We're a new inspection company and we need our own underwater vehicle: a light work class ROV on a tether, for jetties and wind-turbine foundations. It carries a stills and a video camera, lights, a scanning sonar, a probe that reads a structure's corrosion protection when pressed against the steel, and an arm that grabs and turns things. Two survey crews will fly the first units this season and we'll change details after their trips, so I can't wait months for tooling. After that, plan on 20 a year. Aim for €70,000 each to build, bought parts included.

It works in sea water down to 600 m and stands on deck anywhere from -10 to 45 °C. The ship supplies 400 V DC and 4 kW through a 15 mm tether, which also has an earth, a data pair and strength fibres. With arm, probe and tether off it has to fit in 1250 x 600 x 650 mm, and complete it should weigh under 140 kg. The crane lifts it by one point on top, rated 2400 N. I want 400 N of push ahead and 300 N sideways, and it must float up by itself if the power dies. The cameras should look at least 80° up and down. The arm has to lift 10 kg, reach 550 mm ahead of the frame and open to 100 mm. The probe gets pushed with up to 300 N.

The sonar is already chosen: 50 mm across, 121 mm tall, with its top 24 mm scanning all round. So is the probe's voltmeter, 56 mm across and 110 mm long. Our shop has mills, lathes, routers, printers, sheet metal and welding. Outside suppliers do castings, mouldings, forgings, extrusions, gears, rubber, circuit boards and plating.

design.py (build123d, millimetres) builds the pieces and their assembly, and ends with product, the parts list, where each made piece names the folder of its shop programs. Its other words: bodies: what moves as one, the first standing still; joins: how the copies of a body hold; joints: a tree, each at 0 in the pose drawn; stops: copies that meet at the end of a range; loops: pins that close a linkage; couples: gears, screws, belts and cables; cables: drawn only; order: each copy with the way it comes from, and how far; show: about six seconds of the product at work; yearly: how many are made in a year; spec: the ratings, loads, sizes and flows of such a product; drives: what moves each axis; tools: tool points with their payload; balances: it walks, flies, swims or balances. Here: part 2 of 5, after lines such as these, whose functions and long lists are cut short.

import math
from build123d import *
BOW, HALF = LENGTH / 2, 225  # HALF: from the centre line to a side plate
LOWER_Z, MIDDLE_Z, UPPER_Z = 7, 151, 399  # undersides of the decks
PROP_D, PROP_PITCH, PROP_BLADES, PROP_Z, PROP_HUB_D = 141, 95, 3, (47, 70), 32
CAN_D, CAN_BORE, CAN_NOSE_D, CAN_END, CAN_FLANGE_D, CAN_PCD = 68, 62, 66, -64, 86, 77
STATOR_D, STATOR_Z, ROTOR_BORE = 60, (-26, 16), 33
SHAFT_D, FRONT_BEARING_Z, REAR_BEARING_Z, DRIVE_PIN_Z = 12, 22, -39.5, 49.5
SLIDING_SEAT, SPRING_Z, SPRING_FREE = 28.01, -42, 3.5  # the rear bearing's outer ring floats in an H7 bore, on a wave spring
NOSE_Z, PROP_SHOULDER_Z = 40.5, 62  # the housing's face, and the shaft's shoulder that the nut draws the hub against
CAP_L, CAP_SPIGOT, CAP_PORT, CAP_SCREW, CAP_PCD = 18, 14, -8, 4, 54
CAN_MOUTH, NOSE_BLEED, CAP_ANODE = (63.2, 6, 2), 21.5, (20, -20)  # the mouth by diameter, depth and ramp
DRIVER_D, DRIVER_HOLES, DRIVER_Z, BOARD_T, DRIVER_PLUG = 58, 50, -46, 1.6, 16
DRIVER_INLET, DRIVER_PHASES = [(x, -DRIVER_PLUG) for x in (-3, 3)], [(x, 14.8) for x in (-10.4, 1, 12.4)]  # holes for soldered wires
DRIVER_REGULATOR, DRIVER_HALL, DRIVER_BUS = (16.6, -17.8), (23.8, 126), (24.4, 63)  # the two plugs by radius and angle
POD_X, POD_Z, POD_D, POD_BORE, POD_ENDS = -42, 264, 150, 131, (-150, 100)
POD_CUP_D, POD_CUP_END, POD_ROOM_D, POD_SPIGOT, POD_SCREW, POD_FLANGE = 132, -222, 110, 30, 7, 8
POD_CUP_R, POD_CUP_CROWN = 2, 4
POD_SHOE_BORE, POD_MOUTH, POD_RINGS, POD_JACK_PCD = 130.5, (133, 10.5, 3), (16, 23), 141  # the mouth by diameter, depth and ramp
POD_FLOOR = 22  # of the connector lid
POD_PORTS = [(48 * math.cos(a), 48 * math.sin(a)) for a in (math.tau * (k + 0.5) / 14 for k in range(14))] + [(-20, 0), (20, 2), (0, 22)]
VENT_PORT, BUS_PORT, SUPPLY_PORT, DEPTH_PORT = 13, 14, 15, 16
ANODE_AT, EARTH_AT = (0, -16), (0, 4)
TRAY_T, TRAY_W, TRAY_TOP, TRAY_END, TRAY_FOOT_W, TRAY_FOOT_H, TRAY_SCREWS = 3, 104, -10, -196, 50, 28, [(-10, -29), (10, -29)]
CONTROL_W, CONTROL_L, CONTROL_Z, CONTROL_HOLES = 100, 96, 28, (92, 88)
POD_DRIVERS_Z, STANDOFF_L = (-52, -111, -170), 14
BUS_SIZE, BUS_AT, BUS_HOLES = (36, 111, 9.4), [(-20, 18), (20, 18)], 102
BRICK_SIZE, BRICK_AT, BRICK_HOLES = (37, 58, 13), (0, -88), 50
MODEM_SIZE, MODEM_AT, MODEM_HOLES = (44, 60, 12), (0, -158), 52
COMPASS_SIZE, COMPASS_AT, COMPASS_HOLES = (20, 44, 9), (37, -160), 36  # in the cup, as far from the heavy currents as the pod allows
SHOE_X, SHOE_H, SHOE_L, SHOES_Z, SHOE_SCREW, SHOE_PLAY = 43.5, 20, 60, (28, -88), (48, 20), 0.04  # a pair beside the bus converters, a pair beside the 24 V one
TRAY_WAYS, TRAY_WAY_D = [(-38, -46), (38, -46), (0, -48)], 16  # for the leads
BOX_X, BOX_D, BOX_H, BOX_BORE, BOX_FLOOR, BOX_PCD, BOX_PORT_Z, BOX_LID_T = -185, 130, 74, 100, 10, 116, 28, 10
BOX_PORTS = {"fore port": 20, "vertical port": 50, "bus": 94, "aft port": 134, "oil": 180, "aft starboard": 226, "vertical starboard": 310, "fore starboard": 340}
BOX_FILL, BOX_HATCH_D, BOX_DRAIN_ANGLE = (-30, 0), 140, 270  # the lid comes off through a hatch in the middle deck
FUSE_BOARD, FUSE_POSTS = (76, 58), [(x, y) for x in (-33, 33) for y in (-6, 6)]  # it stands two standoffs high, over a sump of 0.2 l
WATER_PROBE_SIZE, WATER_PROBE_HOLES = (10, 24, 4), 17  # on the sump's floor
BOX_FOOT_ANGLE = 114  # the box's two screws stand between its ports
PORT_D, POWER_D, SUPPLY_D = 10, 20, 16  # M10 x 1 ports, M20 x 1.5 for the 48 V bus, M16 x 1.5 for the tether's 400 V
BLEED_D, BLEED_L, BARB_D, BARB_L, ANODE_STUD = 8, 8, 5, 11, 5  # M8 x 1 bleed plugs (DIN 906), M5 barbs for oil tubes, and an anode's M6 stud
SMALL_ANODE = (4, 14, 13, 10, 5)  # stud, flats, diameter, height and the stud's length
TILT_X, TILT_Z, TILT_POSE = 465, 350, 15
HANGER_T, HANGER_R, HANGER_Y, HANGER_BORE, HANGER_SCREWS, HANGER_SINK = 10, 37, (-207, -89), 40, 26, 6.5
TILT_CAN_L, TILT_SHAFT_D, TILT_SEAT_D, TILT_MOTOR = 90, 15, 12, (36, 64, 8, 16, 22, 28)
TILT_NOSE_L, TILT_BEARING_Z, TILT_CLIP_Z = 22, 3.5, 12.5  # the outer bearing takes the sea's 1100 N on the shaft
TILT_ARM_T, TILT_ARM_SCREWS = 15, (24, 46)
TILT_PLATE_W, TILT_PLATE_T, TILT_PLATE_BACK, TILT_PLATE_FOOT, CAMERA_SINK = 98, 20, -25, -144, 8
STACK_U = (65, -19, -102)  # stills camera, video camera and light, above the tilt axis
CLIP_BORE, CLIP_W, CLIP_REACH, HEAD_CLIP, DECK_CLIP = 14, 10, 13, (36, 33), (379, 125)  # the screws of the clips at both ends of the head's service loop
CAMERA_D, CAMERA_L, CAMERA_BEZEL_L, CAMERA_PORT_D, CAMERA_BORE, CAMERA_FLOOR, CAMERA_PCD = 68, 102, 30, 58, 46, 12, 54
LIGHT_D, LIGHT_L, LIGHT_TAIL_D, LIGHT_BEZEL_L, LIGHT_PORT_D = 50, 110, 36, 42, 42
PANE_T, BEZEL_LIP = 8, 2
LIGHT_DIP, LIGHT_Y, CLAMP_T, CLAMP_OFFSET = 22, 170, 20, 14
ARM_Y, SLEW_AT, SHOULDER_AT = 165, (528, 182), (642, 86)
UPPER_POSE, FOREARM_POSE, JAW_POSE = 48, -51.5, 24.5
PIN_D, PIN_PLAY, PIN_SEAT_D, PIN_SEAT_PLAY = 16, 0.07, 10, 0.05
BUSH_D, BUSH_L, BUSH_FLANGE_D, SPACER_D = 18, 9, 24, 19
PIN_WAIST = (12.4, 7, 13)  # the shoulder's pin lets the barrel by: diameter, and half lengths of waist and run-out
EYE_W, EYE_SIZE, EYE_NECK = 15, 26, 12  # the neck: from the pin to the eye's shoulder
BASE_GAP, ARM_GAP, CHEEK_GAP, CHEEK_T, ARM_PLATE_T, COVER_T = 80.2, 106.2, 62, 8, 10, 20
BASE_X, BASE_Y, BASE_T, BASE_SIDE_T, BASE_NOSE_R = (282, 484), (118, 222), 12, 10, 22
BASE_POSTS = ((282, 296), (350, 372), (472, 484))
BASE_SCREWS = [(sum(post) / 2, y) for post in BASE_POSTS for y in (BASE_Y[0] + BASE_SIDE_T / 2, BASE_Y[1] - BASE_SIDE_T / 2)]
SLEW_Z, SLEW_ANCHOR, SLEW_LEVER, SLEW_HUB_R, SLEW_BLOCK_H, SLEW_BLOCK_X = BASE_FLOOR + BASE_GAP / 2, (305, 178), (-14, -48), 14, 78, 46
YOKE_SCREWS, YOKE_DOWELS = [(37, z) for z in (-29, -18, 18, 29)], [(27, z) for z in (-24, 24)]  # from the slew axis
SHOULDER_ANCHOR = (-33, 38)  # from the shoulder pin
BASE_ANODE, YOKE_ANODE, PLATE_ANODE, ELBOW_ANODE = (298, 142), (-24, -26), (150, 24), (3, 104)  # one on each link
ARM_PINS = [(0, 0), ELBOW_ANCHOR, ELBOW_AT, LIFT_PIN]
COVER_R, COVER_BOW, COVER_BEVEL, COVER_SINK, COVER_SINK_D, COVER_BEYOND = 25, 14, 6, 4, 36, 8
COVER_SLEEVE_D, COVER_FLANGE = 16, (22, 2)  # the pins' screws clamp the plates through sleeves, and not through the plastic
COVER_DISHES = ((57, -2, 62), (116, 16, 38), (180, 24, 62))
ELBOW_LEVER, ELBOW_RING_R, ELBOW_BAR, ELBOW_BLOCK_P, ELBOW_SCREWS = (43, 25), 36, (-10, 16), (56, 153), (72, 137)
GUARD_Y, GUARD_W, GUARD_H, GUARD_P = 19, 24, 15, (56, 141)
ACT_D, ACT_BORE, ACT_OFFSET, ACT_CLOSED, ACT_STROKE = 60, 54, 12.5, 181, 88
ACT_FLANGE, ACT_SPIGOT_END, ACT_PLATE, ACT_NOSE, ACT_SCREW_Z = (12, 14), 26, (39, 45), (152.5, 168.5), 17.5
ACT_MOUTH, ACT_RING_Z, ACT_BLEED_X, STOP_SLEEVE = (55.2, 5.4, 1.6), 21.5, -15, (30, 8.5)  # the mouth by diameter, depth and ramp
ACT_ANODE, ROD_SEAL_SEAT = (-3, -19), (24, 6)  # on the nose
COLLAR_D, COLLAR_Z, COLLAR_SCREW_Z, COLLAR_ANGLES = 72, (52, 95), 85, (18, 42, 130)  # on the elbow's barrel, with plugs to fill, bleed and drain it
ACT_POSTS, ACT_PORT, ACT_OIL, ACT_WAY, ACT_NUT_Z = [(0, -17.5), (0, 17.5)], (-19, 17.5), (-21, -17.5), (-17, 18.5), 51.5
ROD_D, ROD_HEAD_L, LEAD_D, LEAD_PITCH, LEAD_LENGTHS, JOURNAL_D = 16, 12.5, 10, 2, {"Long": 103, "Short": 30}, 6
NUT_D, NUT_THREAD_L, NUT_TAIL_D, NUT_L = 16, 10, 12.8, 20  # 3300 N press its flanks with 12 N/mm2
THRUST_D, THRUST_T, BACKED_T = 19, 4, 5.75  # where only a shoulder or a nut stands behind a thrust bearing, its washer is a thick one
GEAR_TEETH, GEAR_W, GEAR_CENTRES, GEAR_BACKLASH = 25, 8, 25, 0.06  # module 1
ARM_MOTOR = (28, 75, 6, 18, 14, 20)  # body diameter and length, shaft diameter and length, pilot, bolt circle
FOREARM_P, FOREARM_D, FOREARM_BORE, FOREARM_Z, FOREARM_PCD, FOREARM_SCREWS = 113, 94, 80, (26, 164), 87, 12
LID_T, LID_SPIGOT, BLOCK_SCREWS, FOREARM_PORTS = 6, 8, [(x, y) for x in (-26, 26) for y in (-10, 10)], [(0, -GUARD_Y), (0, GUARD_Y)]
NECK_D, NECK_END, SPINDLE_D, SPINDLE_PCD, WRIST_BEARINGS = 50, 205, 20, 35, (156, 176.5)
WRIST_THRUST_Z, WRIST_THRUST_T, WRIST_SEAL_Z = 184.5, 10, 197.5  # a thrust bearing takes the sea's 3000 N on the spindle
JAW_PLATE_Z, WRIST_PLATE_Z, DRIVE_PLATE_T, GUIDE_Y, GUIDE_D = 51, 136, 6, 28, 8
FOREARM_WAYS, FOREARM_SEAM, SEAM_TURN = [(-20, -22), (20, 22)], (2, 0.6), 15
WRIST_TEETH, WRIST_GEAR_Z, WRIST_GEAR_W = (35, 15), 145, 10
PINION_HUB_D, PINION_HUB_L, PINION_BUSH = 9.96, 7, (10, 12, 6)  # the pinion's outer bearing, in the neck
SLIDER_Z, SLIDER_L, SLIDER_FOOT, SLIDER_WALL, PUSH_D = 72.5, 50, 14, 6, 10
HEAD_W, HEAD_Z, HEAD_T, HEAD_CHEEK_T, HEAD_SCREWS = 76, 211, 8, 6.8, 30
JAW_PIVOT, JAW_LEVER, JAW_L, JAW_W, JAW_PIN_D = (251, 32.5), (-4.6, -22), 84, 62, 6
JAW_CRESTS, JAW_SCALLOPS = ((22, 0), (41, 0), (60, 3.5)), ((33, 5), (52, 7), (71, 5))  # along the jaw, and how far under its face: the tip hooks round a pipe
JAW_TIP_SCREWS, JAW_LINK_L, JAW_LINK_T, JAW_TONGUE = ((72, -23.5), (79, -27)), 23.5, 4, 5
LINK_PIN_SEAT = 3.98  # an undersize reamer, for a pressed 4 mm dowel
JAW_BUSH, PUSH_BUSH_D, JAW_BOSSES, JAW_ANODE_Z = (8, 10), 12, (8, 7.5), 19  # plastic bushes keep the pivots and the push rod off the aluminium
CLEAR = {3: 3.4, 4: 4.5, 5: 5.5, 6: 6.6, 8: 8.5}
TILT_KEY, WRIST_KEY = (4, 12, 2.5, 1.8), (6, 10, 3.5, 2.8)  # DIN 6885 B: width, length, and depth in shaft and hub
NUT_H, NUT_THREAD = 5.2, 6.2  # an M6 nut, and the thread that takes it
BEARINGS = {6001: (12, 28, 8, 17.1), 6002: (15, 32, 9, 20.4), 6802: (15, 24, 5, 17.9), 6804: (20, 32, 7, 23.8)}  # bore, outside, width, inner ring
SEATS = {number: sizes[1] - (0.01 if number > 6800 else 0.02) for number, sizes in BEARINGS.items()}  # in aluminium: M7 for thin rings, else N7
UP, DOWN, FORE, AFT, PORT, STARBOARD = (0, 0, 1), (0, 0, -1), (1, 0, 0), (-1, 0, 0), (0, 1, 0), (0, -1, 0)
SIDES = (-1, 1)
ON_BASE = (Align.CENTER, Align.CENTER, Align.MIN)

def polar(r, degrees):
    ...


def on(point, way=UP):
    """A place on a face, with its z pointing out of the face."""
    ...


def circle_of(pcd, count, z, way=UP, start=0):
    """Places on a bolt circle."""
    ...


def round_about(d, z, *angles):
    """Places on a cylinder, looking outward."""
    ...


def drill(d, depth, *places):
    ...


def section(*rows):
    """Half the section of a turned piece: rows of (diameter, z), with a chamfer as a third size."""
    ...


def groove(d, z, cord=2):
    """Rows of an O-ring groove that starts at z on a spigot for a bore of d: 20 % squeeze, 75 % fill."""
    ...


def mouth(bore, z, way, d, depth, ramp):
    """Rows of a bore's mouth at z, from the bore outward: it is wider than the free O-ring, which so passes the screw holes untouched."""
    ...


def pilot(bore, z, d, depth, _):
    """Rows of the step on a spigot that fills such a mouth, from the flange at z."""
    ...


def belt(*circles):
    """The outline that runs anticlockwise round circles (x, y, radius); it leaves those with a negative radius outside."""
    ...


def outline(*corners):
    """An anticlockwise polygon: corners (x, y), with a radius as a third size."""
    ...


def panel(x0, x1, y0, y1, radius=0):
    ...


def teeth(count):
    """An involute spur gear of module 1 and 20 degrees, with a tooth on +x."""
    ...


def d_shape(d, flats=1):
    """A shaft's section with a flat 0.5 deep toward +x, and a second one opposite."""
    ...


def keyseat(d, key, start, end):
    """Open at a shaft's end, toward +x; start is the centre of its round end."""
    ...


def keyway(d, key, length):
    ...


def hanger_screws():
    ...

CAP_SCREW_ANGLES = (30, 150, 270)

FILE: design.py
def make_bearing_plate():
    """Carries a thruster's rear bearing, and its driver board on the rim, whose hard anodising insulates the board's underside."""
    z, d, boss = SPRING_Z, CAN_BORE - 0.04, REAR_BEARING_Z + BEARINGS[6001][2]
    with BuildPart() as plate:
        revolve(section((22, z - 1.5), (43, z - 1.5), (43, DRIVER_Z + 1), (d, DRIVER_Z + 1, 0.5), (d, z + 8, 0.5), (36, z + 8), (36, boss, 0.5), (SLIDING_SEAT, boss, 0.5), (SLIDING_SEAT, z), (22, z)), Axis.Z)
        drill(3, 11, *circle_of(DRIVER_HOLES, 2, z + 8))
        drill(8, 11, *circle_of(DRIVER_HOLES, 2, z + 8, start=90))  # for the motor's leads and the oil
        drill(6, 11, on((DRIVER_REGULATOR[0], -DRIVER_REGULATOR[1], z + 8)))  # lets oil reach the thermal vias of the board's regulator
    return plate.part


def make_thruster_shaft():
    (low, high), back, front, rotor = STATOR_Z, REAR_BEARING_Z, PROP_Z[1], ROTOR_BORE - 0.03
    with BuildPart() as shaft:
        revolve(section((0, back), (SHAFT_D, back, 0.5), (SHAFT_D, back + 8), (16, back + 8), (16, low - 2), (rotor, low - 2, 0.5), (rotor, low + 8), (16, low + 8),
                        (16, high - 8), (rotor, high - 8), (rotor, high + 2), (37, high + 2), (37, high + 4), (16, high + 4), (16, FRONT_BEARING_Z), (SHAFT_D, FRONT_BEARING_Z),
                        (SHAFT_D, PROP_Z[0]), (SHAFT_D - 0.04, PROP_Z[0]), (SHAFT_D - 0.04, PROP_SHOULDER_Z, 0.4), (8, PROP_SHOULDER_Z),
                        (8, front - 2), (6.2, front - 2), (6.2, front + 1), (8, front + 1, 0.6), (8, front + 10, 0.8), (0, front + 10)), Axis.Z)
        drill(3, SHAFT_D, on((SHAFT_D / 2, 0, DRIVE_PIN_Z), FORE))
    return shaft.part


def make_driver_board():
    with BuildPart() as board:
        Cylinder(DRIVER_D / 2, BOARD_T, align=ON_BASE)
        drill(3.2, BOARD_T, *circle_of(DRIVER_HOLES, 2, BOARD_T))
        drill(2, BOARD_T, *[on((x, y, BOARD_T)) for x, y in DRIVER_INLET + DRIVER_PHASES])
        extrude(belt((0, DRIVER_HOLES / 2, 4), (0, DRIVER_D, 4)), BOARD_T, mode=Mode.SUBTRACT)  # for the motor's leads
    return board.part


# ================================================================ pod and junction box
POD_SCREW_ANGLES = (20, 160, 200, 340)  # a driver reaches them from fore and aft
POD_LID_FACE = POD_ENDS[1] + POD_FLANGE
POD_LID_FLOOR = POD_LID_FACE - POD_FLOOR


def make_pod_tube():
    (a, b), land = POD_ENDS, POD_SPIGOT + 2
    with BuildPart() as tube:
        revolve(section(*mouth(POD_BORE, a, 1, *POD_MOUTH), (POD_D, a, 0.5), (POD_D, b, 0.5), *mouth(POD_BORE, b, -1, *POD_MOUTH)[::-1], (POD_BORE, b - land + 1), (POD_SHOE_BORE, b - land),
                        (POD_SHOE_BORE, a + land), (POD_BORE, a + land - 1)), Axis.Z)
        drill(CLEAR[5], 11, *round_about(POD_D, a + POD_SCREW, *POD_SCREW_ANGLES), *round_about(POD_D, b - POD_SCREW, *POD_SCREW_ANGLES))
    return tube.part


def pod_spigot():
    """Rows of a lid's spigot with its two seals, from the flange at z = 0."""
    return *pilot(POD_BORE, 0, *POD_MOUTH), *[row for z in POD_RINGS for row in groove(POD_BORE, z, 3)], (POD_BORE - 0.1, POD_SPIGOT, 1), (POD_ROOM_D, POD_SPIGOT, 0.5)


def make_pod_cup():
    end = POD_CUP_END - POD_ENDS[0]
    rim = end + POD_CUP_CROWN
    with BuildPart() as cup:
        revolve(section((0, rim), (POD_CUP_D, rim), (POD_CUP_D, -POD_FLANGE), (POD_D, -POD_FLANGE, 3), (POD_D, 0), *pod_spigot(), (POD_ROOM_D, end + 18), (0, end + 18)), Axis.Z)
        with BuildSketch(Plane.XZ):
            with BuildLine():
                TangentArc((0, end), (POD_CUP_D / 2, rim), tangent=(1, 0))
                Polyline((POD_CUP_D / 2, rim), (0, rim), (0, end))
            make_face()
        revolve(axis=Axis.Z)
        fillet(cup.edges().filter_by(GeomType.CIRCLE).filter_by_position(Axis.Z, rim - 0.1, rim + 0.1), POD_CUP_R)
        drill(5, 8.5, *round_about(POD_MOUTH[0] - 0.1, POD_SCREW, *POD_SCREW_ANGLES))
    return cup.part


def make_pod_lid():
    """Origin on the tube's end; it is fitted turned about y, so its x runs against the pod's."""
    floor = POD_FLOOR - POD_FLANGE
    with BuildPart() as lid:
        revolve(section((0, -POD_FLANGE), (POD_D, -POD_FLANGE, 2), (POD_D, 0), *pod_spigot(), (POD_ROOM_D, floor), (0, floor)), Axis.Z)
        drill(5, 8.5, *round_about(POD_MOUTH[0] - 0.1, POD_SCREW, *POD_SCREW_ANGLES))
        for k, (x, y) in enumerate(POD_PORTS):
            drill({BUS_PORT: POWER_D, SUPPLY_PORT: SUPPLY_D}.get(k, PORT_D), POD_FLOOR, on((-x, y, floor)))
        drill(5, 12, *[on((x, y, floor)) for x, y in TRAY_SCREWS])
        drill(3, 10, on((*EARTH_AT, floor)))
        drill(6, 9, on((*ANODE_AT, -POD_FLANGE), DOWN))
        drill(5, POD_FLANGE, *circle_of(POD_JACK_PCD, 2, -POD_FLANGE, DOWN))  # two M5 x 30 jack the lid out against the tube's end
    return lid.part


CONTROL_POSTS = [(s * CONTROL_HOLES[0] / 2, CONTROL_Z + t * CONTROL_HOLES[1] / 2) for s in SIDES for t in SIDES]
DRIVER_POSTS = [(s * DRIVER_HOLES / 2, z) for z in POD_DRIVERS_Z for s in SIDES]
MODULES = [*[(at, BUS_HOLES, BUS_SIZE) for at in BUS_AT], (BRICK_AT, BRICK_HOLES, BRICK_SIZE), (MODEM_AT, MODEM_HOLES, MODEM_SIZE), (COMPASS_AT, COMPASS_HOLES, COMPASS_SIZE)]
MODULE_SCREWS = [(x, z + s * holes / 2, size[2]) for (x, z), holes, size in MODULES for s in SIDES]
SHOE_SCREWS = [(s * SHOE_SCREW[0], z + t * SHOE_SCREW[1]) for z in SHOES_Z for s in SIDES for t in SIDES]
TRAY_TAPS = CONTROL_POSTS + DRIVER_POSTS + [hole[:2] for hole in MODULE_SCREWS]


def make_tray():
    """In the pod's frame: boards on top, converters beneath, the foot against the lid."""
    under, bend = TRAY_TOP - TRAY_T, POD_LID_FLOOR - 2 * TRAY_T
    with BuildPart() as tray:
        extrude(Plane.XZ.offset(-TRAY_TOP) * panel(-TRAY_W / 2, TRAY_W / 2, TRAY_END, bend, 4), TRAY_T)
        revolve(Plane.XY.offset(bend) * panel(-TRAY_FOOT_W / 2, TRAY_FOOT_W / 2, under, TRAY_TOP), Axis((0, under - TRAY_T, bend), FORE), 90)
        low = TRAY_TOP - TRAY_FOOT_H
        extrude(Plane.XY.offset(POD_LID_FLOOR) * outline((-TRAY_FOOT_W / 2, low, 4), (TRAY_FOOT_W / 2, low, 4), (TRAY_FOOT_W / 2, under - TRAY_T), (-TRAY_FOOT_W / 2, under - TRAY_T)), -TRAY_T)
        drill(CLEAR[5], TRAY_T, *[on((x, y, POD_LID_FLOOR)) for x, y in TRAY_SCREWS])
        drill(3, TRAY_T, *[on((x, TRAY_TOP, z), PORT) for x, z in TRAY_TAPS])
        drill(CLEAR[3], TRAY_T, *[on((x, TRAY_TOP, z), PORT) for x, z in SHOE_SCREWS])
        drill(TRAY_WAY_D, TRAY_T, *[on((x, TRAY_TOP, z), PORT) for x, z in TRAY_WAYS])
    return tray.part


def make_heat_shoe():
    """Origin on the pod's axis. Set to a ring gauge under the tray's edge, it slides into the bored tube on thermal grease, and the tray's weight beds it there."""
    under = TRAY_TOP - TRAY_T
    with BuildPart() as shoe:
        with BuildSketch():
            Circle(POD_SHOE_BORE / 2 - SHOE_PLAY)
            add(panel(SHOE_X, POD_D, under - SHOE_H, under), mode=Mode.INTERSECT)
        extrude(amount=SHOE_L / 2, both=True)
        chamfer(shoe.edges().filter_by(Plane.XY), 1)
        drill(3, 9, *[on((SHOE_SCREW[0], under, s * SHOE_SCREW[1]), PORT) for s in SIDES])
    return shoe.part


def make_control_board():
    with BuildPart() as board:
        extrude(panel(-CONTROL_W / 2, CONTROL_W / 2, -CONTROL_L / 2, CONTROL_L / 2, 3), BOARD_T)
        drill(3.2, BOARD_T, *[on((x, z - CONTROL_Z, BOARD_T)) for x, z in CONTROL_POSTS])
    return board.part


def make_junction_box():
    """Its oil stands 0.4 bar over the sea, so the fittings' 8 mm of thread bear little but the pull of their hoses."""
    with BuildPart() as box:
        revolve(section((0, 0), (BOX_D, 0, 1), (BOX_D, BOX_H, 0.5), (BOX_BORE, BOX_H, 1), (BOX_BORE, BOX_FLOOR), (0, BOX_FLOOR)), Axis.Z)
        for name, angle in BOX_PORTS.items():
            drill(POWER_D if name == "bus" else PORT_D, 17, *round_about(BOX_D, BOX_PORT_Z, angle))
        drill(BLEED_D, 17, *round_about(BOX_D, BOX_FLOOR + BLEED_D / 2 + 0.5, BOX_DRAIN_ANGLE))
        drill(5, 14, *circle_of(BOX_PCD, 6, BOX_H, start=15))
        drill(6, 16.5, *circle_of(BOX_PCD, 2, 0, DOWN, BOX_FOOT_ANGLE))
        drill(3, 7, *[on((x, y, BOX_FLOOR)) for x, y in FUSE_POSTS], *circle_of(WATER_PROBE_HOLES, 2, BOX_FLOOR, start=90))
    return box.part


def make_fuse_board():
    length, width = FUSE_BOARD
    with BuildPart() as board:
        extrude(panel(-length / 2, length / 2, -width / 2, width / 2, 2), BOARD_T)
        drill(3.2, BOARD_T, *[on((x, y, BOARD_T)) for x, y in FUSE_POSTS])
    return board.part


def make_junction_lid():
    with BuildPart() as lid:
        revolve(section((0, -8), (BOX_BORE - 0.1, -8, 0.8), *groove(BOX_BORE, -5.5), (BOX_BORE - 0.1, 0), (BOX_D, 0), (BOX_D, BOX_LID_T, 1), (0, BOX_LID_T)), Axis.Z)
        drill(CLEAR[5], BOX_LID_T, *circle_of(BOX_PCD, 6, BOX_LID_T, start=15))
        drill(PORT_D, BOX_LID_T + 8, on((*BOX_FILL, BOX_LID_T)))
    return lid.part


# ================================================================ tilt head, cameras and lights
def make_tilt_hanger():
    top = UPPER_Z - TILT_Z
    with BuildPart() as hanger:
        extrude(belt((0, 0, HANGER_R), (HANGER_R, top, 0), (-HANGER_R, top, 0)), HANGER_T)
        drill(HANGER_BORE, HANGER_T, on((0, 0, HANGER_T)))
        drill(CLEAR[4], HANGER_T, *circle_of(CAP_PCD, 4, HANGER_T, start=45))
        drill(5, 16, *[on((x - TILT_X, top, HANGER_T / 2), PORT) for x, _ in hanger_screws()[:2]])
    return hanger.part


def make_tilt_housing():
    """z = 0 on the face that meets the inner hanger; the nose passes through it."""
    with BuildPart() as housing:
        revolve(section(*mouth(CAN_BORE, -TILT_CAN_L, 1, *CAN_MOUTH), (CAN_D, -TILT_CAN_L, 0.5), (CAN_D, 0, 0.5), (HANGER_BORE - 0.2, 0), (HANGER_BORE - 0.2, TILT_NOSE_L, 0.8), (SEATS[6002], TILT_NOSE_L, 0.5),
                        (SEATS[6002], TILT_BEARING_Z), (28, TILT_BEARING_Z), (28, 2), (21.5, 2), (21.5, -8), (SEATS[6802], -8), (SEATS[6802], -13, 0.5), (42, -13), (42, -25), (CAN_BORE, -25)), Axis.Z)
        drill(CLEAR[3], 4, *round_about(CAN_D, CAP_SCREW - TILT_CAN_L, *CAP_SCREW_ANGLES))
        drill(4, 10, *circle_of(CAP_PCD, 4, 0, start=45), *circle_of(52, 2, -25, DOWN))
    return housing.part


def make_tilt_motor_plate():
    with BuildPart() as plate:
        revolve(section((TILT_MOTOR[4], 0), (CAN_BORE - 0.1, 0, 0.5), (CAN_BORE - 0.1, 5, 0.5), (TILT_MOTOR[4], 5)), Axis.Z)
        drill(CLEAR[3], 5, *circle_of(TILT_MOTOR[5], 2, 5, start=90))
        drill(CLEAR[4], 5, *circle_of(52, 2, 5))
    return plate.part


TILT_ARM_FACE = -TILT_PLATE_W / 2 - TILT_ARM_T - HANGER_Y[1]  # along the tilt drive, from the inner hanger


def make_tilt_shaft():
    seat, end = TILT_ARM_FACE, TILT_ARM_FACE + TILT_ARM_T - 0.5
    with BuildPart() as shaft:
        revolve(section((TILT_MOTOR[2], -23.5), (21, -23.5, 0.5), (21, -14), (17.5, -14), (17.5, -13), (TILT_SHAFT_D, -13),
                        (TILT_SHAFT_D, TILT_CLIP_Z), (14.3, TILT_CLIP_Z), (14.3, TILT_CLIP_Z + 1.1), (TILT_SHAFT_D, TILT_CLIP_Z + 1.1), (TILT_SHAFT_D, seat, 0.5), (TILT_SEAT_D - 0.04, seat),
                        (TILT_SEAT_D - 0.04, end, 0.5), (0, end), (0, -12), (TILT_MOTOR[2], -12)), Axis.Z)
        drill(4, 8, on((10.5, 0, -19), FORE))
        drill(5, 12, on((0, 0, end)))
        keyseat(TILT_SEAT_D, TILT_KEY, end - TILT_KEY[1], end)
    return shaft.part


def make_tilt_arm():
    """Drawn ahead of (x) and above (y) the tilt axis."""
    back = TILT_PLATE_BACK
    with BuildPart() as arm:
        extrude(outline((back, -22, 8), (12, -22, 20), (35, 24, 10), (35, 70, 14), (back, 70, 3)), TILT_ARM_T)
        drill(TILT_SEAT_D, TILT_ARM_T, on((0, 0, TILT_ARM_T)))
        keyway(TILT_SEAT_D, TILT_KEY, TILT_ARM_T)
        drill(CLEAR[5], TILT_ARM_T, *[on((back + TILT_PLATE_T / 2 - 2, u, TILT_ARM_T)) for u in TILT_ARM_SCREWS])
    return arm.part


def make_tilt_plate():
    """Drawn to port of (x) and above (y) the tilt axis, its thickness forward."""
    w, t = TILT_PLATE_W / 2, TILT_PLATE_T
    with BuildPart() as plate:
        extrude(belt((0, STACK_U[0], w), (-w + 10, 20, 10), (-w - 6, -6, -16), (-12, TILT_PLATE_FOOT + 28, 28), (12, TILT_PLATE_FOOT + 28, 28), (w - 10, -10, 10)), t)
        for u in STACK_U[:2]:
            drill(CAMERA_D + 0.2, CAMERA_SINK, on((0, u, t)))
            drill(24, t, on((0, u, t)))
            drill(CLEAR[5], t, *[on((0, u + s * CAMERA_PCD / 2, t)) for s in SIDES])
        drill(LIGHT_TAIL_D + 0.1, t, on((0, STACK_U[2], t)))
        drill(6, STACK_U[2] - TILT_PLATE_FOOT, on((0, TILT_PLATE_FOOT, t / 2), STARBOARD))
        drill(5, 17, *[on((-w, u, t / 2 - 2), AFT) for u in TILT_ARM_SCREWS])
        drill(5, 13, on((*HEAD_CLIP, 0), DOWN))
    return plate.part


def pane_seat(port, thread, back):
    """Rows from a body's shoulder over its thread to the rebate of the pane's O-ring; z = 0 on the bezel's face."""
    face = -BEZEL_LIP - PANE_T
    return (thread - 3, back), (thread - 3, back + 3), (thread, back + 3, 1), (thread, back + 15, 1), (port, back + 15), (port, face - 1.6), (port - 6, face - 1.6), (port - 6, face)


def make_camera_body():
    floor = CAMERA_FLOOR - CAMERA_L
    with BuildPart() as body:
        revolve(section((PORT_D, -CAMERA_L), (CAMERA_D, -CAMERA_L, 0.8), (CAMERA_D, -CAMERA_BEZEL_L - 0.2), *pane_seat(CAMERA_PORT_D, 62, -CAMERA_BEZEL_L - 0.2),
                        (CAMERA_BORE, -BEZEL_LIP - PANE_T, 0.5), (CAMERA_BORE, floor), (PORT_D, floor)), Axis.Z)
        drill(5, 12, *circle_of(CAMERA_PCD, 2, -CAMERA_L, DOWN, 90))
    return body.part


def bezel(outside, opening, port, thread, length):
    """A ring that screws over the body and holds the pane on its O-ring. outside: its rows from the back to the face."""
    with BuildPart() as ring:
        revolve(section((thread, -length, 0.5), *outside, (opening, 0, 0.5), (opening, -BEZEL_LIP), (port + 0.2, -BEZEL_LIP), (port + 0.2, 18.5 - length), (thread, 18.5 - length)), Axis.Z)
    return ring.part


def make_stills_bezel():
    return bezel([(CAMERA_D, -CAMERA_BEZEL_L), (CAMERA_D, 0, 1)], 55, CAMERA_PORT_D, 62, CAMERA_BEZEL_L)


def make_video_bezel():
    return bezel([(CAMERA_D, -CAMERA_BEZEL_L), (CAMERA_D, -18), (76, -18, 1), (76, 0, 1.5)], 50, CAMERA_PORT_D, 62, CAMERA_BEZEL_L)


def make_light_bezel():
    return bezel([(LIGHT_D, -LIGHT_BEZEL_L, 0.8), (LIGHT_D, 0, 0.8)], 39, LIGHT_PORT_D, 45, LIGHT_BEZEL_L)


LED_Z, LED_HOLES, LED_WAY, LED_BORE_END = -20, 23, (4, 11, 3), -56  # the wires' way by its diameter and how far off the axis its ends lie


def make_light_body():
    with BuildPart() as body:
        revolve(section((PORT_D, -LIGHT_L), (LIGHT_TAIL_D, -LIGHT_L, 0.8), (LIGHT_TAIL_D, -LIGHT_BEZEL_L - 4), *pane_seat(LIGHT_PORT_D, 45, -LIGHT_BEZEL_L),
                        (31, -BEZEL_LIP - PANE_T, 0.5), (31, LED_Z), (0, LED_Z), (0, LED_BORE_END), (9, LED_BORE_END), (9, 16 - LIGHT_L), (PORT_D, 16 - LIGHT_L)), Axis.Z)
        drill(3, 9, *circle_of(LED_HOLES, 2, LED_Z))
        slant = Vector(0, LED_WAY[1] - LED_WAY[2], LED_Z - LED_BORE_END + 1)  # from the bore to the module's wire hole; the LED sits on solid metal
        drill(LED_WAY[0], slant.length + 2, on(Vector(0, LED_WAY[1], LED_Z) + slant.normalized(), slant))
    return body.part


def make_light_clamp():
    """Origin on the lamp's axis; its foot stands on the side plate at -x."""
    foot, r = LIGHT_Y - HALF, LIGHT_TAIL_D / 2 + 8
    with BuildPart() as clamp:
        extrude(outline((foot, 0), (-20, -r + 2, 20), (r + 2, -r + 2, 20), (r + 2, r - 2, 20), (foot, r - 2)), CLAMP_T)
        drill(LIGHT_TAIL_D + 0.1, CLAMP_T, on((0, 0, CLAMP_T)))
        drill(8, 22, on((foot, CLAMP_OFFSET, CLAMP_T / 2), AFT))
        drill(6, r + 2, on((r + 2, 0, CLAMP_T / 2), FORE))
    return clamp.part


# ================================================================ arm: base and yoke
def make_base_plate():
    """Top and bottom of the base frame; origin on the slew axis."""
    (aft, fore), (near, far) = ([v - at for v in span] for span, at in zip((BASE_X, BASE_Y), SLEW_AT))
    here = lambda x, y: on((x - SLEW_AT[0], y - SLEW_AT[1], BASE_T))
    with BuildPart() as plate:
        extrude(belt((aft + 3, near + 3, 5.5), (fore - 3, near + 3, 5.5), (0, 0, BASE_NOSE_R), (fore - 3, far - 3, 5.5), (aft + 3, far - 3, 5.5)), BASE_T)
        extrude(panel(aft + 45, fore - 22, near + 24, far - 24, 12), BASE_T, mode=Mode.SUBTRACT)  # lightening
        drill(PIN_SEAT_D, BASE_T, here(*SLEW_AT), here(*SLEW_ANCHOR))
        drill(CLEAR[6], BASE_T, *[here(x, y) for x, y in BASE_SCREWS])
        drill(6, BASE_T, here(*BASE_ANODE))
    return plate.part


def make_base_side():
    with BuildPart() as side:
        extrude(panel(0, BASE_X[1] - BASE_X[0], 0, BASE_GAP), BASE_SIDE_T)
        for post, following in zip(BASE_POSTS, BASE_POSTS[1:]):
            extrude(panel(post[1] - BASE_X[0], following[0] - BASE_X[0], 8, BASE_GAP - 8, 5.5), BASE_SIDE_T, mode=Mode.SUBTRACT)
        drill(6, 18, *[on((sum(post) / 2 - BASE_X[0], y, BASE_SIDE_T / 2), way) for post in BASE_POSTS for y, way in ((0, STARBOARD), (BASE_GAP, PORT))])
    return side.part


def make_slew_cap():
    with BuildPart() as cap:
        revolve(section((CLEAR[6], 0), (2 * BASE_NOSE_R, 0, 0.5), (2 * BASE_NOSE_R, 14, 2), (14, 14), (14, 6.6), (CLEAR[6], 6.6)), Axis.Z)
    return cap.part


def shoulder_pin(span, plate, depth, middle=()):
    """A pin between two plates: its ends sit in them, and an M6 screw draws each plate to its shoulder."""
    half, d, spigot = span / 2, PIN_D - PIN_PLAY, PIN_SEAT_D - PIN_SEAT_PLAY
    end = half + plate - 0.2
    with BuildPart() as pin:
        revolve(section((0, -end), (spigot, -end, 0.3), (spigot, -half), (d, -half, 0.3), *middle, (d, half, 0.3), (spigot, half), (spigot, end, 0.3), (0, end)), Axis.Z)
        drill(6, depth, on((0, 0, end)), on((0, 0, -end), DOWN))
    return pin.part


def make_base_pin():
    return shoulder_pin(BASE_GAP, BASE_T, 21)


def make_arm_pin():
    """Under its screw's 7.5 kN a shoulder stays shut up to 20 N m, which is what the slew's 80 N m ask of it."""
    return shoulder_pin(ARM_GAP, ARM_PLATE_T, 21)


def make_shoulder_pin():
    """It is loaded near its ends, so its waist bears only 40 N m."""
    d, (waist, half, run_out) = PIN_D - PIN_PLAY, PIN_WAIST
    return shoulder_pin(ARM_GAP, ARM_PLATE_T, 21, [(d, -run_out), (waist, -half), (waist, half), (d, run_out)])


def make_eye_pin():
    return shoulder_pin(CHEEK_GAP, CHEEK_T, 17)


YOKE_NEAR, YOKE_FAR = (ARM_Y + s * CHEEK_GAP / 2 - SLEW_AT[1] for s in SIDES)


def make_slew_block():
    """Origin on the slew axis at half height; the slot takes the eye of the slew actuator."""
    half, (x, y) = SLEW_BLOCK_H / 2, SLEW_LEVER
    with BuildPart() as block:
        extrude(belt((0, 0, SLEW_HUB_R), (x, y, 12), (x + 19.5, YOKE_NEAR - 7.5, -7.5), (SLEW_BLOCK_X - 2, YOKE_NEAR + 2, 2), (SLEW_BLOCK_X - 2, YOKE_FAR - 2, 2)), half, both=True)
        extrude(Plane.XZ * panel(-40, 10, ACT_OFFSET - 8, ACT_OFFSET + 8), 80, both=True, mode=Mode.SUBTRACT)
        drill(BUSH_D, SLEW_BLOCK_H, on((0, 0, half)))
        drill(PIN_D, SLEW_BLOCK_H, on((x, y, half)))
        for y, way in ((YOKE_NEAR, STARBOARD), (YOKE_FAR, PORT)):
            drill(4, 12, *[on((x, y, z), way) for x, z in YOKE_SCREWS])
            drill(6, 9, *[on((x, y, z), way) for x, z in YOKE_DOWELS])
        drill(6, 9, on((SLEW_BLOCK_X, *YOKE_ANODE), FORE))
    return block.part


def make_yoke_cheek():
    """Drawn ahead of and above the middle of the slew axis."""
    half, (x, z) = SLEW_BLOCK_H / 2, (SHOULDER_AT[0] - SLEW_AT[0], SHOULDER_AT[1] - SLEW_Z)
    eye = (x + SHOULDER_ANCHOR[0], z + SHOULDER_ANCHOR[1])
    with BuildPart() as cheek:
        extrude(belt((23, 3 - half, 3), (SLEW_BLOCK_X, 8 - half, 8), (x, z, 15), (*eye, 13), (SLEW_BLOCK_X + 2, half + 12, -12), (23, half - 3, 3)), CHEEK_T)
        extrude(panel(10, 32, -12, 12, 5.5), CHEEK_T, mode=Mode.SUBTRACT)
        drill(BUSH_D, CHEEK_T, on((x, z, CHEEK_T)))
        drill(PIN_SEAT_D, CHEEK_T, on((*eye, CHEEK_T)))
        drill(CLEAR[4], CHEEK_T, *[on((*hole, CHEEK_T)) for hole in YOKE_SCREWS])
        for d, hole in zip((6, 6.1), YOKE_DOWELS):  # one dowel locates, the other only keeps the cheek from turning
            drill(d, CHEEK_T, on((*hole, CHEEK_T)))
    return cheek.part


# ================================================================ arm: upper arm and elbow
def upper_arm_outline(r, beyond=0):
    """Round the four pins, bowed upward between them; beyond: how much longer it is at the elbow."""
    def bow(a, b, radius):
        middle, across = (Vector(*a) + Vector(*b)) / 2, Vector(UP).cross(Vector(*b) - Vector(*a)).normalized()
        centre = middle + across * (COVER_BOW + math.copysign(r, radius) - abs(radius))
        return centre.X, centre.Y, radius
    shoulder, anchor, elbow, lift = *ARM_PINS[:2], *[(x + beyond, y) for x, y in ARM_PINS[2:]]
    return belt((*shoulder, r), (*anchor, r), bow(anchor, elbow, -250), (*elbow, r), (*lift, r), bow(shoulder, lift, 300))


def make_arm_plate():
    with BuildPart() as plate:
        extrude(upper_arm_outline(COVER_R - 6), ARM_PLATE_T)
        drill(PIN_SEAT_D, ARM_PLATE_T, *[on((*pin, ARM_PLATE_T)) for pin in ARM_PINS])
        drill(6, ARM_PLATE_T, on((*PLATE_ANODE, ARM_PLATE_T)))
    return plate.part

def arm_cover(side):
    with BuildPart() as cover:
        extrude(upper_arm_outline(COVER_R, COVER_BEYOND), COVER_T)
        chamfer(cover.edges().group_by(Axis.Z)[-1], COVER_BEVEL)
        screws = [on((*pin, COVER_T)) for pin in ARM_PINS]
        drill(COVER_SLEEVE_D, COVER_T, *screws)
        drill(COVER_SINK_D, COVER_SINK, *screws)
        drill(COVER_FLANGE[0], COVER_SINK + COVER_FLANGE[1], *screws)
        for x, y, d in COVER_DISHES:
            drill(d, COVER_SINK - 1, on((x, y, COVER_T)))
        if side > 0:
            mirror(about=Plane.XY, mode=Mode.REPLACE)
    return cover.part


def make_inboard_cover():
    return arm_cover(-1)


def make_outboard_cover():
    return arm_cover(1)


def make_cover_sleeve():
    """z = 0 on the arm plate; the flange holds the cover, flush with the floor of its dish."""
    d, flange, top = COVER_SLEEVE_D - 0.2, COVER_FLANGE[0] - 0.2, COVER_T - COVER_SINK
    with BuildPart() as sleeve:
        revolve(section((CLEAR[6], 0), (d, 0, 0.3), (d, top - COVER_FLANGE[1]), (flange, top - COVER_FLANGE[1]), (flange, top, 0.3), (CLEAR[6], top)), Axis.Z)
    return sleeve.part


def elbow_cheek(side):
    """Drawn along (x) and above (y) the forearm, from the elbow pin."""
    (back, front), top = ELBOW_BAR, ELBOW_BLOCK_P[1]
    with BuildPart() as cheek:
        extrude(belt((0, 0, ELBOW_RING_R), (*ELBOW_LEVER, 11), (front + 12, ELBOW_LEVER[1] + 26, -12), (front - 2, top - 2, 2), (back + 10, top - 10, 10), (back - 20, 52, -20)), CHEEK_T)
        drill(BUSH_D, CHEEK_T, on((0, 0, CHEEK_T)))
        drill(PIN_SEAT_D, CHEEK_T, on((*ELBOW_LEVER, CHEEK_T)))
        screws = [on(((back + front) / 2, p, CHEEK_T)) for p in ELBOW_SCREWS]
        drill(CLEAR[5], CHEEK_T, *screws)
        drill(9.5, 5, *screws)
        with BuildSketch(Plane.XY.offset(CHEEK_T)):
            Circle(ELBOW_RING_R - 5)
            Circle(ELBOW_RING_R - 11, mode=Mode.SUBTRACT)
        extrude(amount=-1.5, mode=Mode.SUBTRACT)
        if side > 0:
            drill(6, CHEEK_T, on((*ELBOW_ANODE, CHEEK_T)))
            mirror(about=Plane.XY, mode=Mode.REPLACE)
    return cheek.part


def make_inboard_elbow_cheek():
    return elbow_cheek(-1)


def make_outboard_elbow_cheek():
    return elbow_cheek(1)


GUARD_SCREWS = [(GUARD_P[0] + 8, -8), (GUARD_P[1] - 14, 8)]


def make_elbow_block():
    """In the forearm's frame: x above its axis, y across, z along."""
    (back, front), (low, high), half = ELBOW_BAR, (p - FOREARM_P for p in ELBOW_BLOCK_P), CHEEK_GAP / 2
    with BuildPart() as block:
        extrude(Plane.XY.offset(back) * panel(low, high, -half, half), front - back)
        for x, y in FOREARM_PORTS:
            extrude(Plane.XY.offset(back) * belt((x, y, 9.6), (x - 10, y, 9.6)), front - back, mode=Mode.SUBTRACT)
        screws = [on((x, y, back), DOWN) for x, y in BLOCK_SCREWS]
        drill(CLEAR[6], front - back, *screws)
        drill(11, 10, *screws)
        drill(5, 14, *[on((p - FOREARM_P, s * half, (back + front) / 2), (0, s, 0)) for p in ELBOW_SCREWS for s in SIDES])
        drill(3, 9, *[on((p - FOREARM_P, s * GUARD_Y + y, back), DOWN) for p, y in GUARD_SCREWS for s in SIDES])
    return block.part


def make_hose_guard():
    """z = 0 on the elbow block; the lead lies in the channel."""
    with BuildPart() as guard:
        extrude(panel(*GUARD_P, -GUARD_W / 2, GUARD_W / 2, 3), -GUARD_H)
        chamfer(guard.edges().group_by(Axis.Z)[0], 2)
        extrude(panel(GUARD_P[0] - 9, FOREARM_P + 4, -3.5, 3.5, 3.4), 3 - GUARD_H, mode=Mode.SUBTRACT)
        drill(CLEAR[3], GUARD_H, *[on((p, y, 0)) for p, y in GUARD_SCREWS])
        drill(6, 5, *[on((p, y, -GUARD_H), DOWN) for p, y in GUARD_SCREWS])
    return guard.part


# ================================================================ arm: rod actuators
ACT_SCREW_ANGLES = (30, 150, 270)


def barrel(collar=False):
    """Origin on the barrel's own axis; the rod leaves off centre."""
    (floor, nose), end, (back, front) = ACT_NOSE, ACT_FLANGE[1], COLLAR_Z
    band = [(ACT_D, back), (COLLAR_D, back, 1.5), (COLLAR_D, front, 1.5), (ACT_D, front)] * collar
    with BuildPart() as tube:
        revolve(section(*mouth(ACT_BORE, end, 1, *ACT_MOUTH), (ACT_D, end, 0.5), *band, (ACT_D, nose, 2), (0, nose), (0, floor), (ACT_BORE, floor)), Axis.Z)
        drill(ROD_D + 2, nose - floor, on((ACT_OFFSET, 0, nose)))
        drill(*ROD_SEAL_SEAT, on((ACT_OFFSET, 0, nose)))
        drill(SMALL_ANODE[0], 7, on((*ACT_ANODE, nose)))
        drill(BLEED_D, nose - floor, on((ACT_BLEED_X, 0, nose)))  # bled nose up, before it is pinned in
        drill(CLEAR[3], 4, *round_about(ACT_D, ACT_SCREW_Z, *ACT_SCREW_ANGLES))
        if collar:
            drill(BLEED_D, 10, *round_about(COLLAR_D, COLLAR_SCREW_Z, *COLLAR_ANGLES))
    return tube.part


def make_actuator_barrel():
    return barrel()


def make_elbow_barrel():
    return barrel(collar=True)


def make_actuator_tail():
    """Origin on the barrel's axis, level with the eye."""
    (back, face), d = ACT_FLANGE, ACT_BORE - 0.1
    with BuildPart() as tail:
        revolve(section((0, back), (ACT_D, back), (ACT_D, face), *pilot(ACT_BORE, face, *ACT_MOUTH), *groove(ACT_BORE, ACT_RING_Z), (d, ACT_SPIGOT_END, 0.8), (0, ACT_SPIGOT_END)), Axis.Z)
        w, h = EYE_W / 2, EYE_SIZE / 2
        extrude(Plane.XY.offset(back) * panel(ACT_OFFSET - w, ACT_OFFSET + w, -h, h, 2), -back - EYE_SIZE / 2)
        drill(BUSH_D, EYE_W, on((ACT_OFFSET + w, 0, 0), FORE))
        drill(15, 6, on((ACT_OFFSET, 0, ACT_SPIGOT_END)))  # room for the screw's nut
        drill(4, 10, *[on((x + ACT_OFFSET, y, ACT_SPIGOT_END)) for x, y in ACT_POSTS])
        drill(PORT_D, ACT_SPIGOT_END - back, on((ACT_PORT[0] + ACT_OFFSET, ACT_PORT[1], ACT_SPIGOT_END)))
        drill(BARB_D, ACT_SPIGOT_END - back, on((ACT_OIL[0] + ACT_OFFSET, ACT_OIL[1], ACT_SPIGOT_END)))
        drill(3, 7, *round_about(ACT_MOUTH[0] - 0.1, ACT_SCREW_Z, *ACT_SCREW_ANGLES))
    return tail.part


def motor_holes(x, z):
    drill(ARM_MOTOR[4], z, on((x, 0, z)))
    drill(CLEAR[3], z, *[on((x, s * ARM_MOTOR[5] / 2, z)) for s in SIDES])


def make_actuator_plate():
    """Carries the gear motor and the thrust bearings of the screw, which is on the origin."""
    t = ACT_PLATE[1] - ACT_PLATE[0]
    with BuildPart() as plate:
        with Locations((-ACT_OFFSET, 0)):
            Cylinder(ACT_BORE / 2 - 0.1, t, align=ON_BASE)
        drill(JOURNAL_D + 2, t, on((0, 0, t)))
        motor_holes(-GEAR_CENTRES, t)
        drill(CLEAR[4], t, *[on((x, y, t)) for x, y in ACT_POSTS])
        drill(6, t, on((*ACT_WAY, t)), on((ACT_WAY[0], -ACT_WAY[1], t)))  # for the lead, and for the oil
    return plate.part


def drive_gear(flats):
    with BuildPart() as gear:
        extrude(teeth(GEAR_TEETH), GEAR_W)
        extrude(d_shape(JOURNAL_D, flats), GEAR_W, mode=Mode.SUBTRACT)
    return gear.part


def make_screw_gear():
    """It is bonded on the screw, which alone takes 9 N m; without the bond, 3 N m would press the two flats with 205 N/mm2."""
    return drive_gear(2)


def make_motor_gear():
    return drive_gear(1)


ROD_L = ACT_CLOSED - ACT_NUT_Z - EYE_NECK


def make_actuator_rod():
    """The nut screws into the head at z = 0, the eye into the other end over an O-ring; both are thread-locked."""
    d = ROD_D - 0.04
    with BuildPart() as rod:
        revolve(section((NUT_D, 0), (20, 0, 0.5), (20, ROD_HEAD_L, 0.5), (d, ROD_HEAD_L), (d, ROD_L, 0.6), (13, ROD_L), (13, ROD_L - 2), (12, ROD_L - 2), (12, ROD_L - 17), (11, ROD_L - 17),
                        (11, NUT_L + 1), (13, NUT_L + 1), (13, NUT_THREAD_L + 0.5), (NUT_D, NUT_THREAD_L + 0.5)), Axis.Z)
    return rod.part


def make_rod_eye():
    r, neck = EYE_SIZE / 2, -EYE_NECK
    with BuildPart() as eye:
        revolve(section((0, neck - 14), (12, neck - 14, 0.8), (12, neck - 2), (10.6, neck - 2), (10.6, neck), (EYE_SIZE, neck, 0.5), (EYE_SIZE, r, 4), (0, r)), Axis.Z)
        with Locations(*[(s * (EYE_W / 2 + r), 0, 0) for s in SIDES]):
            Box(EYE_SIZE, 2 * EYE_SIZE, 2 * EYE_SIZE, mode=Mode.SUBTRACT)
        drill(BUSH_D, EYE_W, on((EYE_W / 2, 0, 0), FORE))
    return eye.part


# ================================================================ arm: forearm, wrist and jaws
def lid_screws(z, way, turn=0):
    return circle_of(FOREARM_PCD, FOREARM_SCREWS, z, way, 180 / FOREARM_SCREWS + turn)


def make_forearm_tube():
    back, front = FOREARM_Z
    with BuildPart() as tube:
        revolve(section((FOREARM_BORE, back, 0.8), (FOREARM_D, back, 0.4), (FOREARM_D, front, 0.4), (FOREARM_BORE, front, 0.8)), Axis.Z)
        drill(3, 9, *lid_screws(back, DOWN, -SEAM_TURN), *lid_screws(front, UP, -SEAM_TURN))
        with Locations(*[(0, s * FOREARM_D / 2, back) for s in SIDES]):
            Box(FOREARM_SEAM[0], 2 * FOREARM_SEAM[1], front - back, align=ON_BASE, mode=Mode.SUBTRACT)
    return tube.part


def make_forearm_lid():
    back, face, d = ELBOW_BAR[1], FOREARM_Z[0], FOREARM_BORE - 0.1
    with BuildPart() as lid:
        revolve(section((0, back), (76, back, 0.5), (76, face - LID_T), (FOREARM_D, face - LID_T, 0.5), (FOREARM_D, face), (d, face), *groove(FOREARM_BORE, face + 2.5), (d, face + LID_SPIGOT, 0.8), (0, face + LID_SPIGOT)), Axis.Z)
        drill(CLEAR[3], LID_T, *lid_screws(face - LID_T, DOWN))
        drill(6, 13, *[on((x, y, back), DOWN) for x, y in BLOCK_SCREWS])
        drill(15, 3, on((0, 0, face + LID_SPIGOT)))  # room for the jaw screw's nut
        drill(PORT_D, face + LID_SPIGOT - back, *[on((x, y, back), DOWN) for x, y in FOREARM_PORTS])
    return lid.part


def make_wrist_neck():
    face, d, seat, (rear, front) = FOREARM_Z[1], FOREARM_BORE - 0.1, SEATS[6804], WRIST_BEARINGS
    with BuildPart() as neck:
        revolve(section((seat, rear, 0.5), (d, rear, 0.8), *groove(FOREARM_BORE, rear + 2.8), (d, face), (FOREARM_D, face), (FOREARM_D, face + 4, 0.5), (78, face + 4), (78, face + 12, 1), (NECK_D, face + 12), (NECK_D, NECK_END, 0.8),
                        (40, NECK_END, 0.5), (40, WRIST_SEAL_Z - 2), (35.2, WRIST_SEAL_Z - 2, 0.3), (35.2, WRIST_THRUST_Z), (seat, WRIST_THRUST_Z, 0.3), (seat, front), (29, front), (29, rear + 7), (seat, rear + 7)), Axis.Z)
        drill(CLEAR[3], 4, *lid_screws(face + 4, UP))
        drill(5, 13, *[on((0, s * GUIDE_Y, rear), DOWN) for s in SIDES])
        drill(PINION_BUSH[1], PINION_HUB_L + 1, on((GEAR_CENTRES, 0, rear), DOWN))
    return neck.part


def make_spindle():
    end, shoulder, d = WRIST_GEAR_Z - 2.6, WRIST_THRUST_Z + WRIST_THRUST_T, SPINDLE_D
    with BuildPart() as spindle:
        revolve(section((PUSH_D, end), (d, end, 0.3), (d, WRIST_GEAR_Z - 1.3), (19, WRIST_GEAR_Z - 1.3), (19, WRIST_GEAR_Z), (d, WRIST_GEAR_Z), (d, shoulder), (23.5, shoulder), (25, shoulder + 2), (25, NECK_END + 1),
                        (46, NECK_END + 1, 0.5), (46, HEAD_Z, 0.5), (PUSH_D + 3.2, HEAD_Z), (PUSH_D + 3.2, HEAD_Z - 2.7), (PUSH_D, HEAD_Z - 2.7)), Axis.Z)
        drill(4, 5, *circle_of(SPINDLE_PCD, 4, HEAD_Z, start=45))
        keyseat(d, WRIST_KEY, WRIST_GEAR_Z + WRIST_KEY[1], end)
    return spindle.part


def make_wrist_gear():
    with BuildPart() as gear:
        extrude(teeth(WRIST_TEETH[0]), WRIST_GEAR_W)
        drill(SPINDLE_D, WRIST_GEAR_W, on((0, 0, WRIST_GEAR_W)))
        keyway(SPINDLE_D, WRIST_KEY, WRIST_GEAR_W)
    return gear.part


def make_wrist_pinion():
    """Its hub runs in a bush in the neck, which takes two thirds of the teeth's 640 N off the motor's shaft."""
    end = WRIST_GEAR_W + PINION_HUB_L
    with BuildPart() as pinion:
        extrude(teeth(WRIST_TEETH[1]), WRIST_GEAR_W)
        revolve(section((0, WRIST_GEAR_W), (PINION_HUB_D, WRIST_GEAR_W), (PINION_HUB_D, end, 0.4), (0, end)), Axis.Z)
        extrude(d_shape(JOURNAL_D), end, mode=Mode.SUBTRACT)
    return pinion.part


def drive_plate(centre, guides, motor_x):
    t = DRIVE_PLATE_T
    with BuildPart() as plate:
        Cylinder(FOREARM_BORE / 2 - 0.1, t, align=ON_BASE)
        drill(centre, t, on((0, 0, t)))
        drill(guides, t, *[on((0, s * GUIDE_Y, t)) for s in SIDES])
        motor_holes(motor_x, t)
        drill(10, t, *[on((*way, t)) for way in FOREARM_WAYS])  # for the leads
    return plate.part


def make_jaw_drive_plate():
    return drive_plate(JOURNAL_D + 2, CLEAR[4], -GEAR_CENTRES)


def make_wrist_drive_plate():
    return drive_plate(21, CLEAR[5], GEAR_CENTRES)


def make_guide_rod():
    """Joins the two drive plates, guides the slider, and screws into the neck."""
    back, tip, d = JAW_PLATE_Z + DRIVE_PLATE_T, WRIST_BEARINGS[0] + 9, GUIDE_D - 0.05
    with BuildPart() as rod:
        revolve(section((0, back), (d, back, 0.4), (d, WRIST_PLATE_Z, 0.3), (5, WRIST_PLATE_Z), (5, tip, 0.6), (0, tip)), Axis.Z)
        drill(4, 11, on((0, 0, back), DOWN))
    return rod.part


def make_slider():
    """Holds the jaw screw's nut at z = 0, and lets the push rod turn in its far wall."""
    lug, t = 24, 20.4
    with BuildPart() as slider:
        corners = [(GUIDE_Y + 7, 0, 2), (GUIDE_Y + 7, lug, 2), (17, lug, 6), (17, SLIDER_L, 2)]
        extrude(Plane.YZ * outline(*corners, *[(-y, z, r) for y, z, r in corners[::-1]]), t / 2, both=True)
        extrude(Plane.YZ * panel(-13, 13, SLIDER_FOOT, SLIDER_L - SLIDER_WALL, 3.3), t / 2, both=True, mode=Mode.SUBTRACT)
        drill(NUT_D, SLIDER_FOOT, on((0, 0, 0), DOWN))
        drill(JOURNAL_D + 0.2, SLIDER_WALL, on((0, 0, SLIDER_L)))
        drill(GUIDE_D, lug, *[on((0, s * GUIDE_Y, 0), DOWN) for s in SIDES])
    return slider.part


def jaw_link_pin(opening):
    """Along and beside the forearm's axis, for jaws that stand open by so many degrees each."""
    x, y = polar(math.hypot(*JAW_LEVER), math.degrees(math.atan2(*JAW_LEVER[::-1])) + opening)
    return JAW_PIVOT[0] + x, JAW_PIVOT[1] + y


def push_pin_z(opening):
    z, x = jaw_link_pin(opening)
    return z - math.sqrt(JAW_LINK_L ** 2 - x ** 2)


PUSH_PIN_Z, PUSH_SHOULDER = push_pin_z(JAW_POSE), SLIDER_Z + SLIDER_L + BACKED_T
PUSH_END = SLIDER_Z + SLIDER_L - SLIDER_WALL - BACKED_T - NUT_THREAD


def make_push_rod():
    d, tip = PUSH_D - 0.05, PUSH_PIN_Z + 5
    with BuildPart() as rod:
        revolve(section((0, PUSH_END), (JOURNAL_D, PUSH_END, 0.6), (JOURNAL_D, PUSH_SHOULDER), (d, PUSH_SHOULDER, 0.4), (d, tip, 1.5), (0, tip)), Axis.Z)
        with Locations(*[(0, s * (JAW_TONGUE / 2 + 5), tip) for s in SIDES]):
            Box(20, 10, 22, mode=Mode.SUBTRACT)
        drill(LINK_PIN_SEAT, JAW_TONGUE, on((0, JAW_TONGUE / 2, PUSH_PIN_Z), PORT))
    return rod.part


HEAD_CHEEK_Y = HEAD_W / 2 - HEAD_CHEEK_T / 2
HEAD_ANODE = on((0, -HEAD_W / 2, HEAD_T / 2), STARBOARD)  # on the plate's outboard edge


def jaw_anode():
    """To one side on a jaw's heel, the flat between the bosses of its two pins."""
    (x, y), (pivot, lever) = JAW_LEVER, JAW_BOSSES
    out = Vector(*polar(1, math.degrees(math.atan2(y, x) - math.acos((pivot - lever) / math.hypot(x, y)))))
    return on(Vector(x / 2, y / 2, JAW_ANODE_Z) + out * (pivot + lever) / 2, out)


def make_head_plate():
    with BuildPart() as plate:
        extrude(panel(-HEAD_W / 2, HEAD_W / 2, -HEAD_W / 2, HEAD_W / 2, 1.5), HEAD_T)
        drill(PUSH_BUSH_D, HEAD_T, on((0, 0, HEAD_T)))
        drill(SMALL_ANODE[0], 7, HEAD_ANODE)
        drill(CLEAR[4], HEAD_T, *circle_of(SPINDLE_PCD, 4, HEAD_T, start=45), *[on((s * HEAD_SCREWS, t * HEAD_CHEEK_Y, HEAD_T)) for s in SIDES for t in SIDES])
    return plate.part


def make_head_cheek():
    """A bar with two lugs for the jaws' pivots, drawn across (x) and along (y) the forearm from the head plate."""
    pivot, x, bar = JAW_PIVOT[0] - HEAD_Z - HEAD_T, JAW_PIVOT[1], 6
    with BuildPart() as cheek:
        extrude(belt((-HEAD_W / 2, 0, 0), (HEAD_W / 2, 0, 0), (x, pivot, 7), (x - 10.5, bar + 3.5, -3.5), (10.5 - x, bar + 3.5, -3.5), (-x, pivot, 7)), HEAD_CHEEK_T)
        drill(JAW_PIN_D, HEAD_CHEEK_T, *[on((s * x, pivot, HEAD_CHEEK_T)) for s in SIDES])
        drill(4, 12, *[on((s * HEAD_SCREWS, 0, HEAD_CHEEK_T / 2), STARBOARD) for s in SIDES])
    return cheek.part


def make_jaw():
    """Drawn shut, from its pivot: x toward the tip, the gripping face toward -y."""
    face, slot = 0.05 - JAW_PIVOT[1], JAW_TONGUE / 2 + JAW_LINK_T + 0.5
    steps = [circle for (x, sunk), (hollow, depth) in zip(JAW_CRESTS, JAW_SCALLOPS) for circle in ((x, face + sunk + 1, 1), (hollow, face + depth - 7.5, -7.5))]
    with BuildPart() as jaw:
        extrude(belt((0, 0, JAW_BOSSES[0]), (*JAW_LEVER, JAW_BOSSES[1]), *steps, (JAW_L - 3, face + 1, 1), (JAW_L - 3, face + 7, 3), (26, -6, 10)), JAW_W / 2, both=True)
        extrude(Plane.XZ.offset(11) * panel(-20, 6, -slot, slot, 3.3), JAW_PIVOT[1], mode=Mode.SUBTRACT)  # room for the link
        drill(JAW_BUSH[0], JAW_W, on((0, 0, JAW_W / 2)))
        drill(JAW_PIN_D, JAW_W, on((*JAW_LEVER, JAW_W / 2)))
        drill(SMALL_ANODE[0], 7, jaw_anode())
        drill(3, 9, *[on((x, y, s * JAW_W / 2), (0, 0, s)) for x, y in JAW_TIP_SCREWS for s in SIDES])
    return jaw.part


def plain_pin(half):
    """A screw in each end keeps it in."""
    with BuildPart() as pin:
        revolve(section((0, -half), (JAW_PIN_D - PIN_PLAY, -half, 0.3), (JAW_PIN_D - PIN_PLAY, half, 0.3), (0, half)), Axis.Z)
        drill(4, 13, on((0, 0, half)), on((0, 0, -half), DOWN))
    return pin.part


def make_jaw_pin():
    """Through a jaw and its link."""
    return plain_pin(HEAD_W / 2 - HEAD_CHEEK_T)


def make_pivot_pin():
    """Through a jaw and both cheeks."""
    return plain_pin(HEAD_W / 2)


def make_jaw_link():
    with BuildPart() as link:
        extrude(belt((0, 0, 5), (JAW_LINK_L, 0, 6)), JAW_LINK_T)
        drill(4.1, JAW_LINK_T, on((0, 0, JAW_LINK_T)))
        drill(JAW_PIN_D, JAW_LINK_T, on((JAW_LINK_L, 0, JAW_LINK_T)))
    return link.part
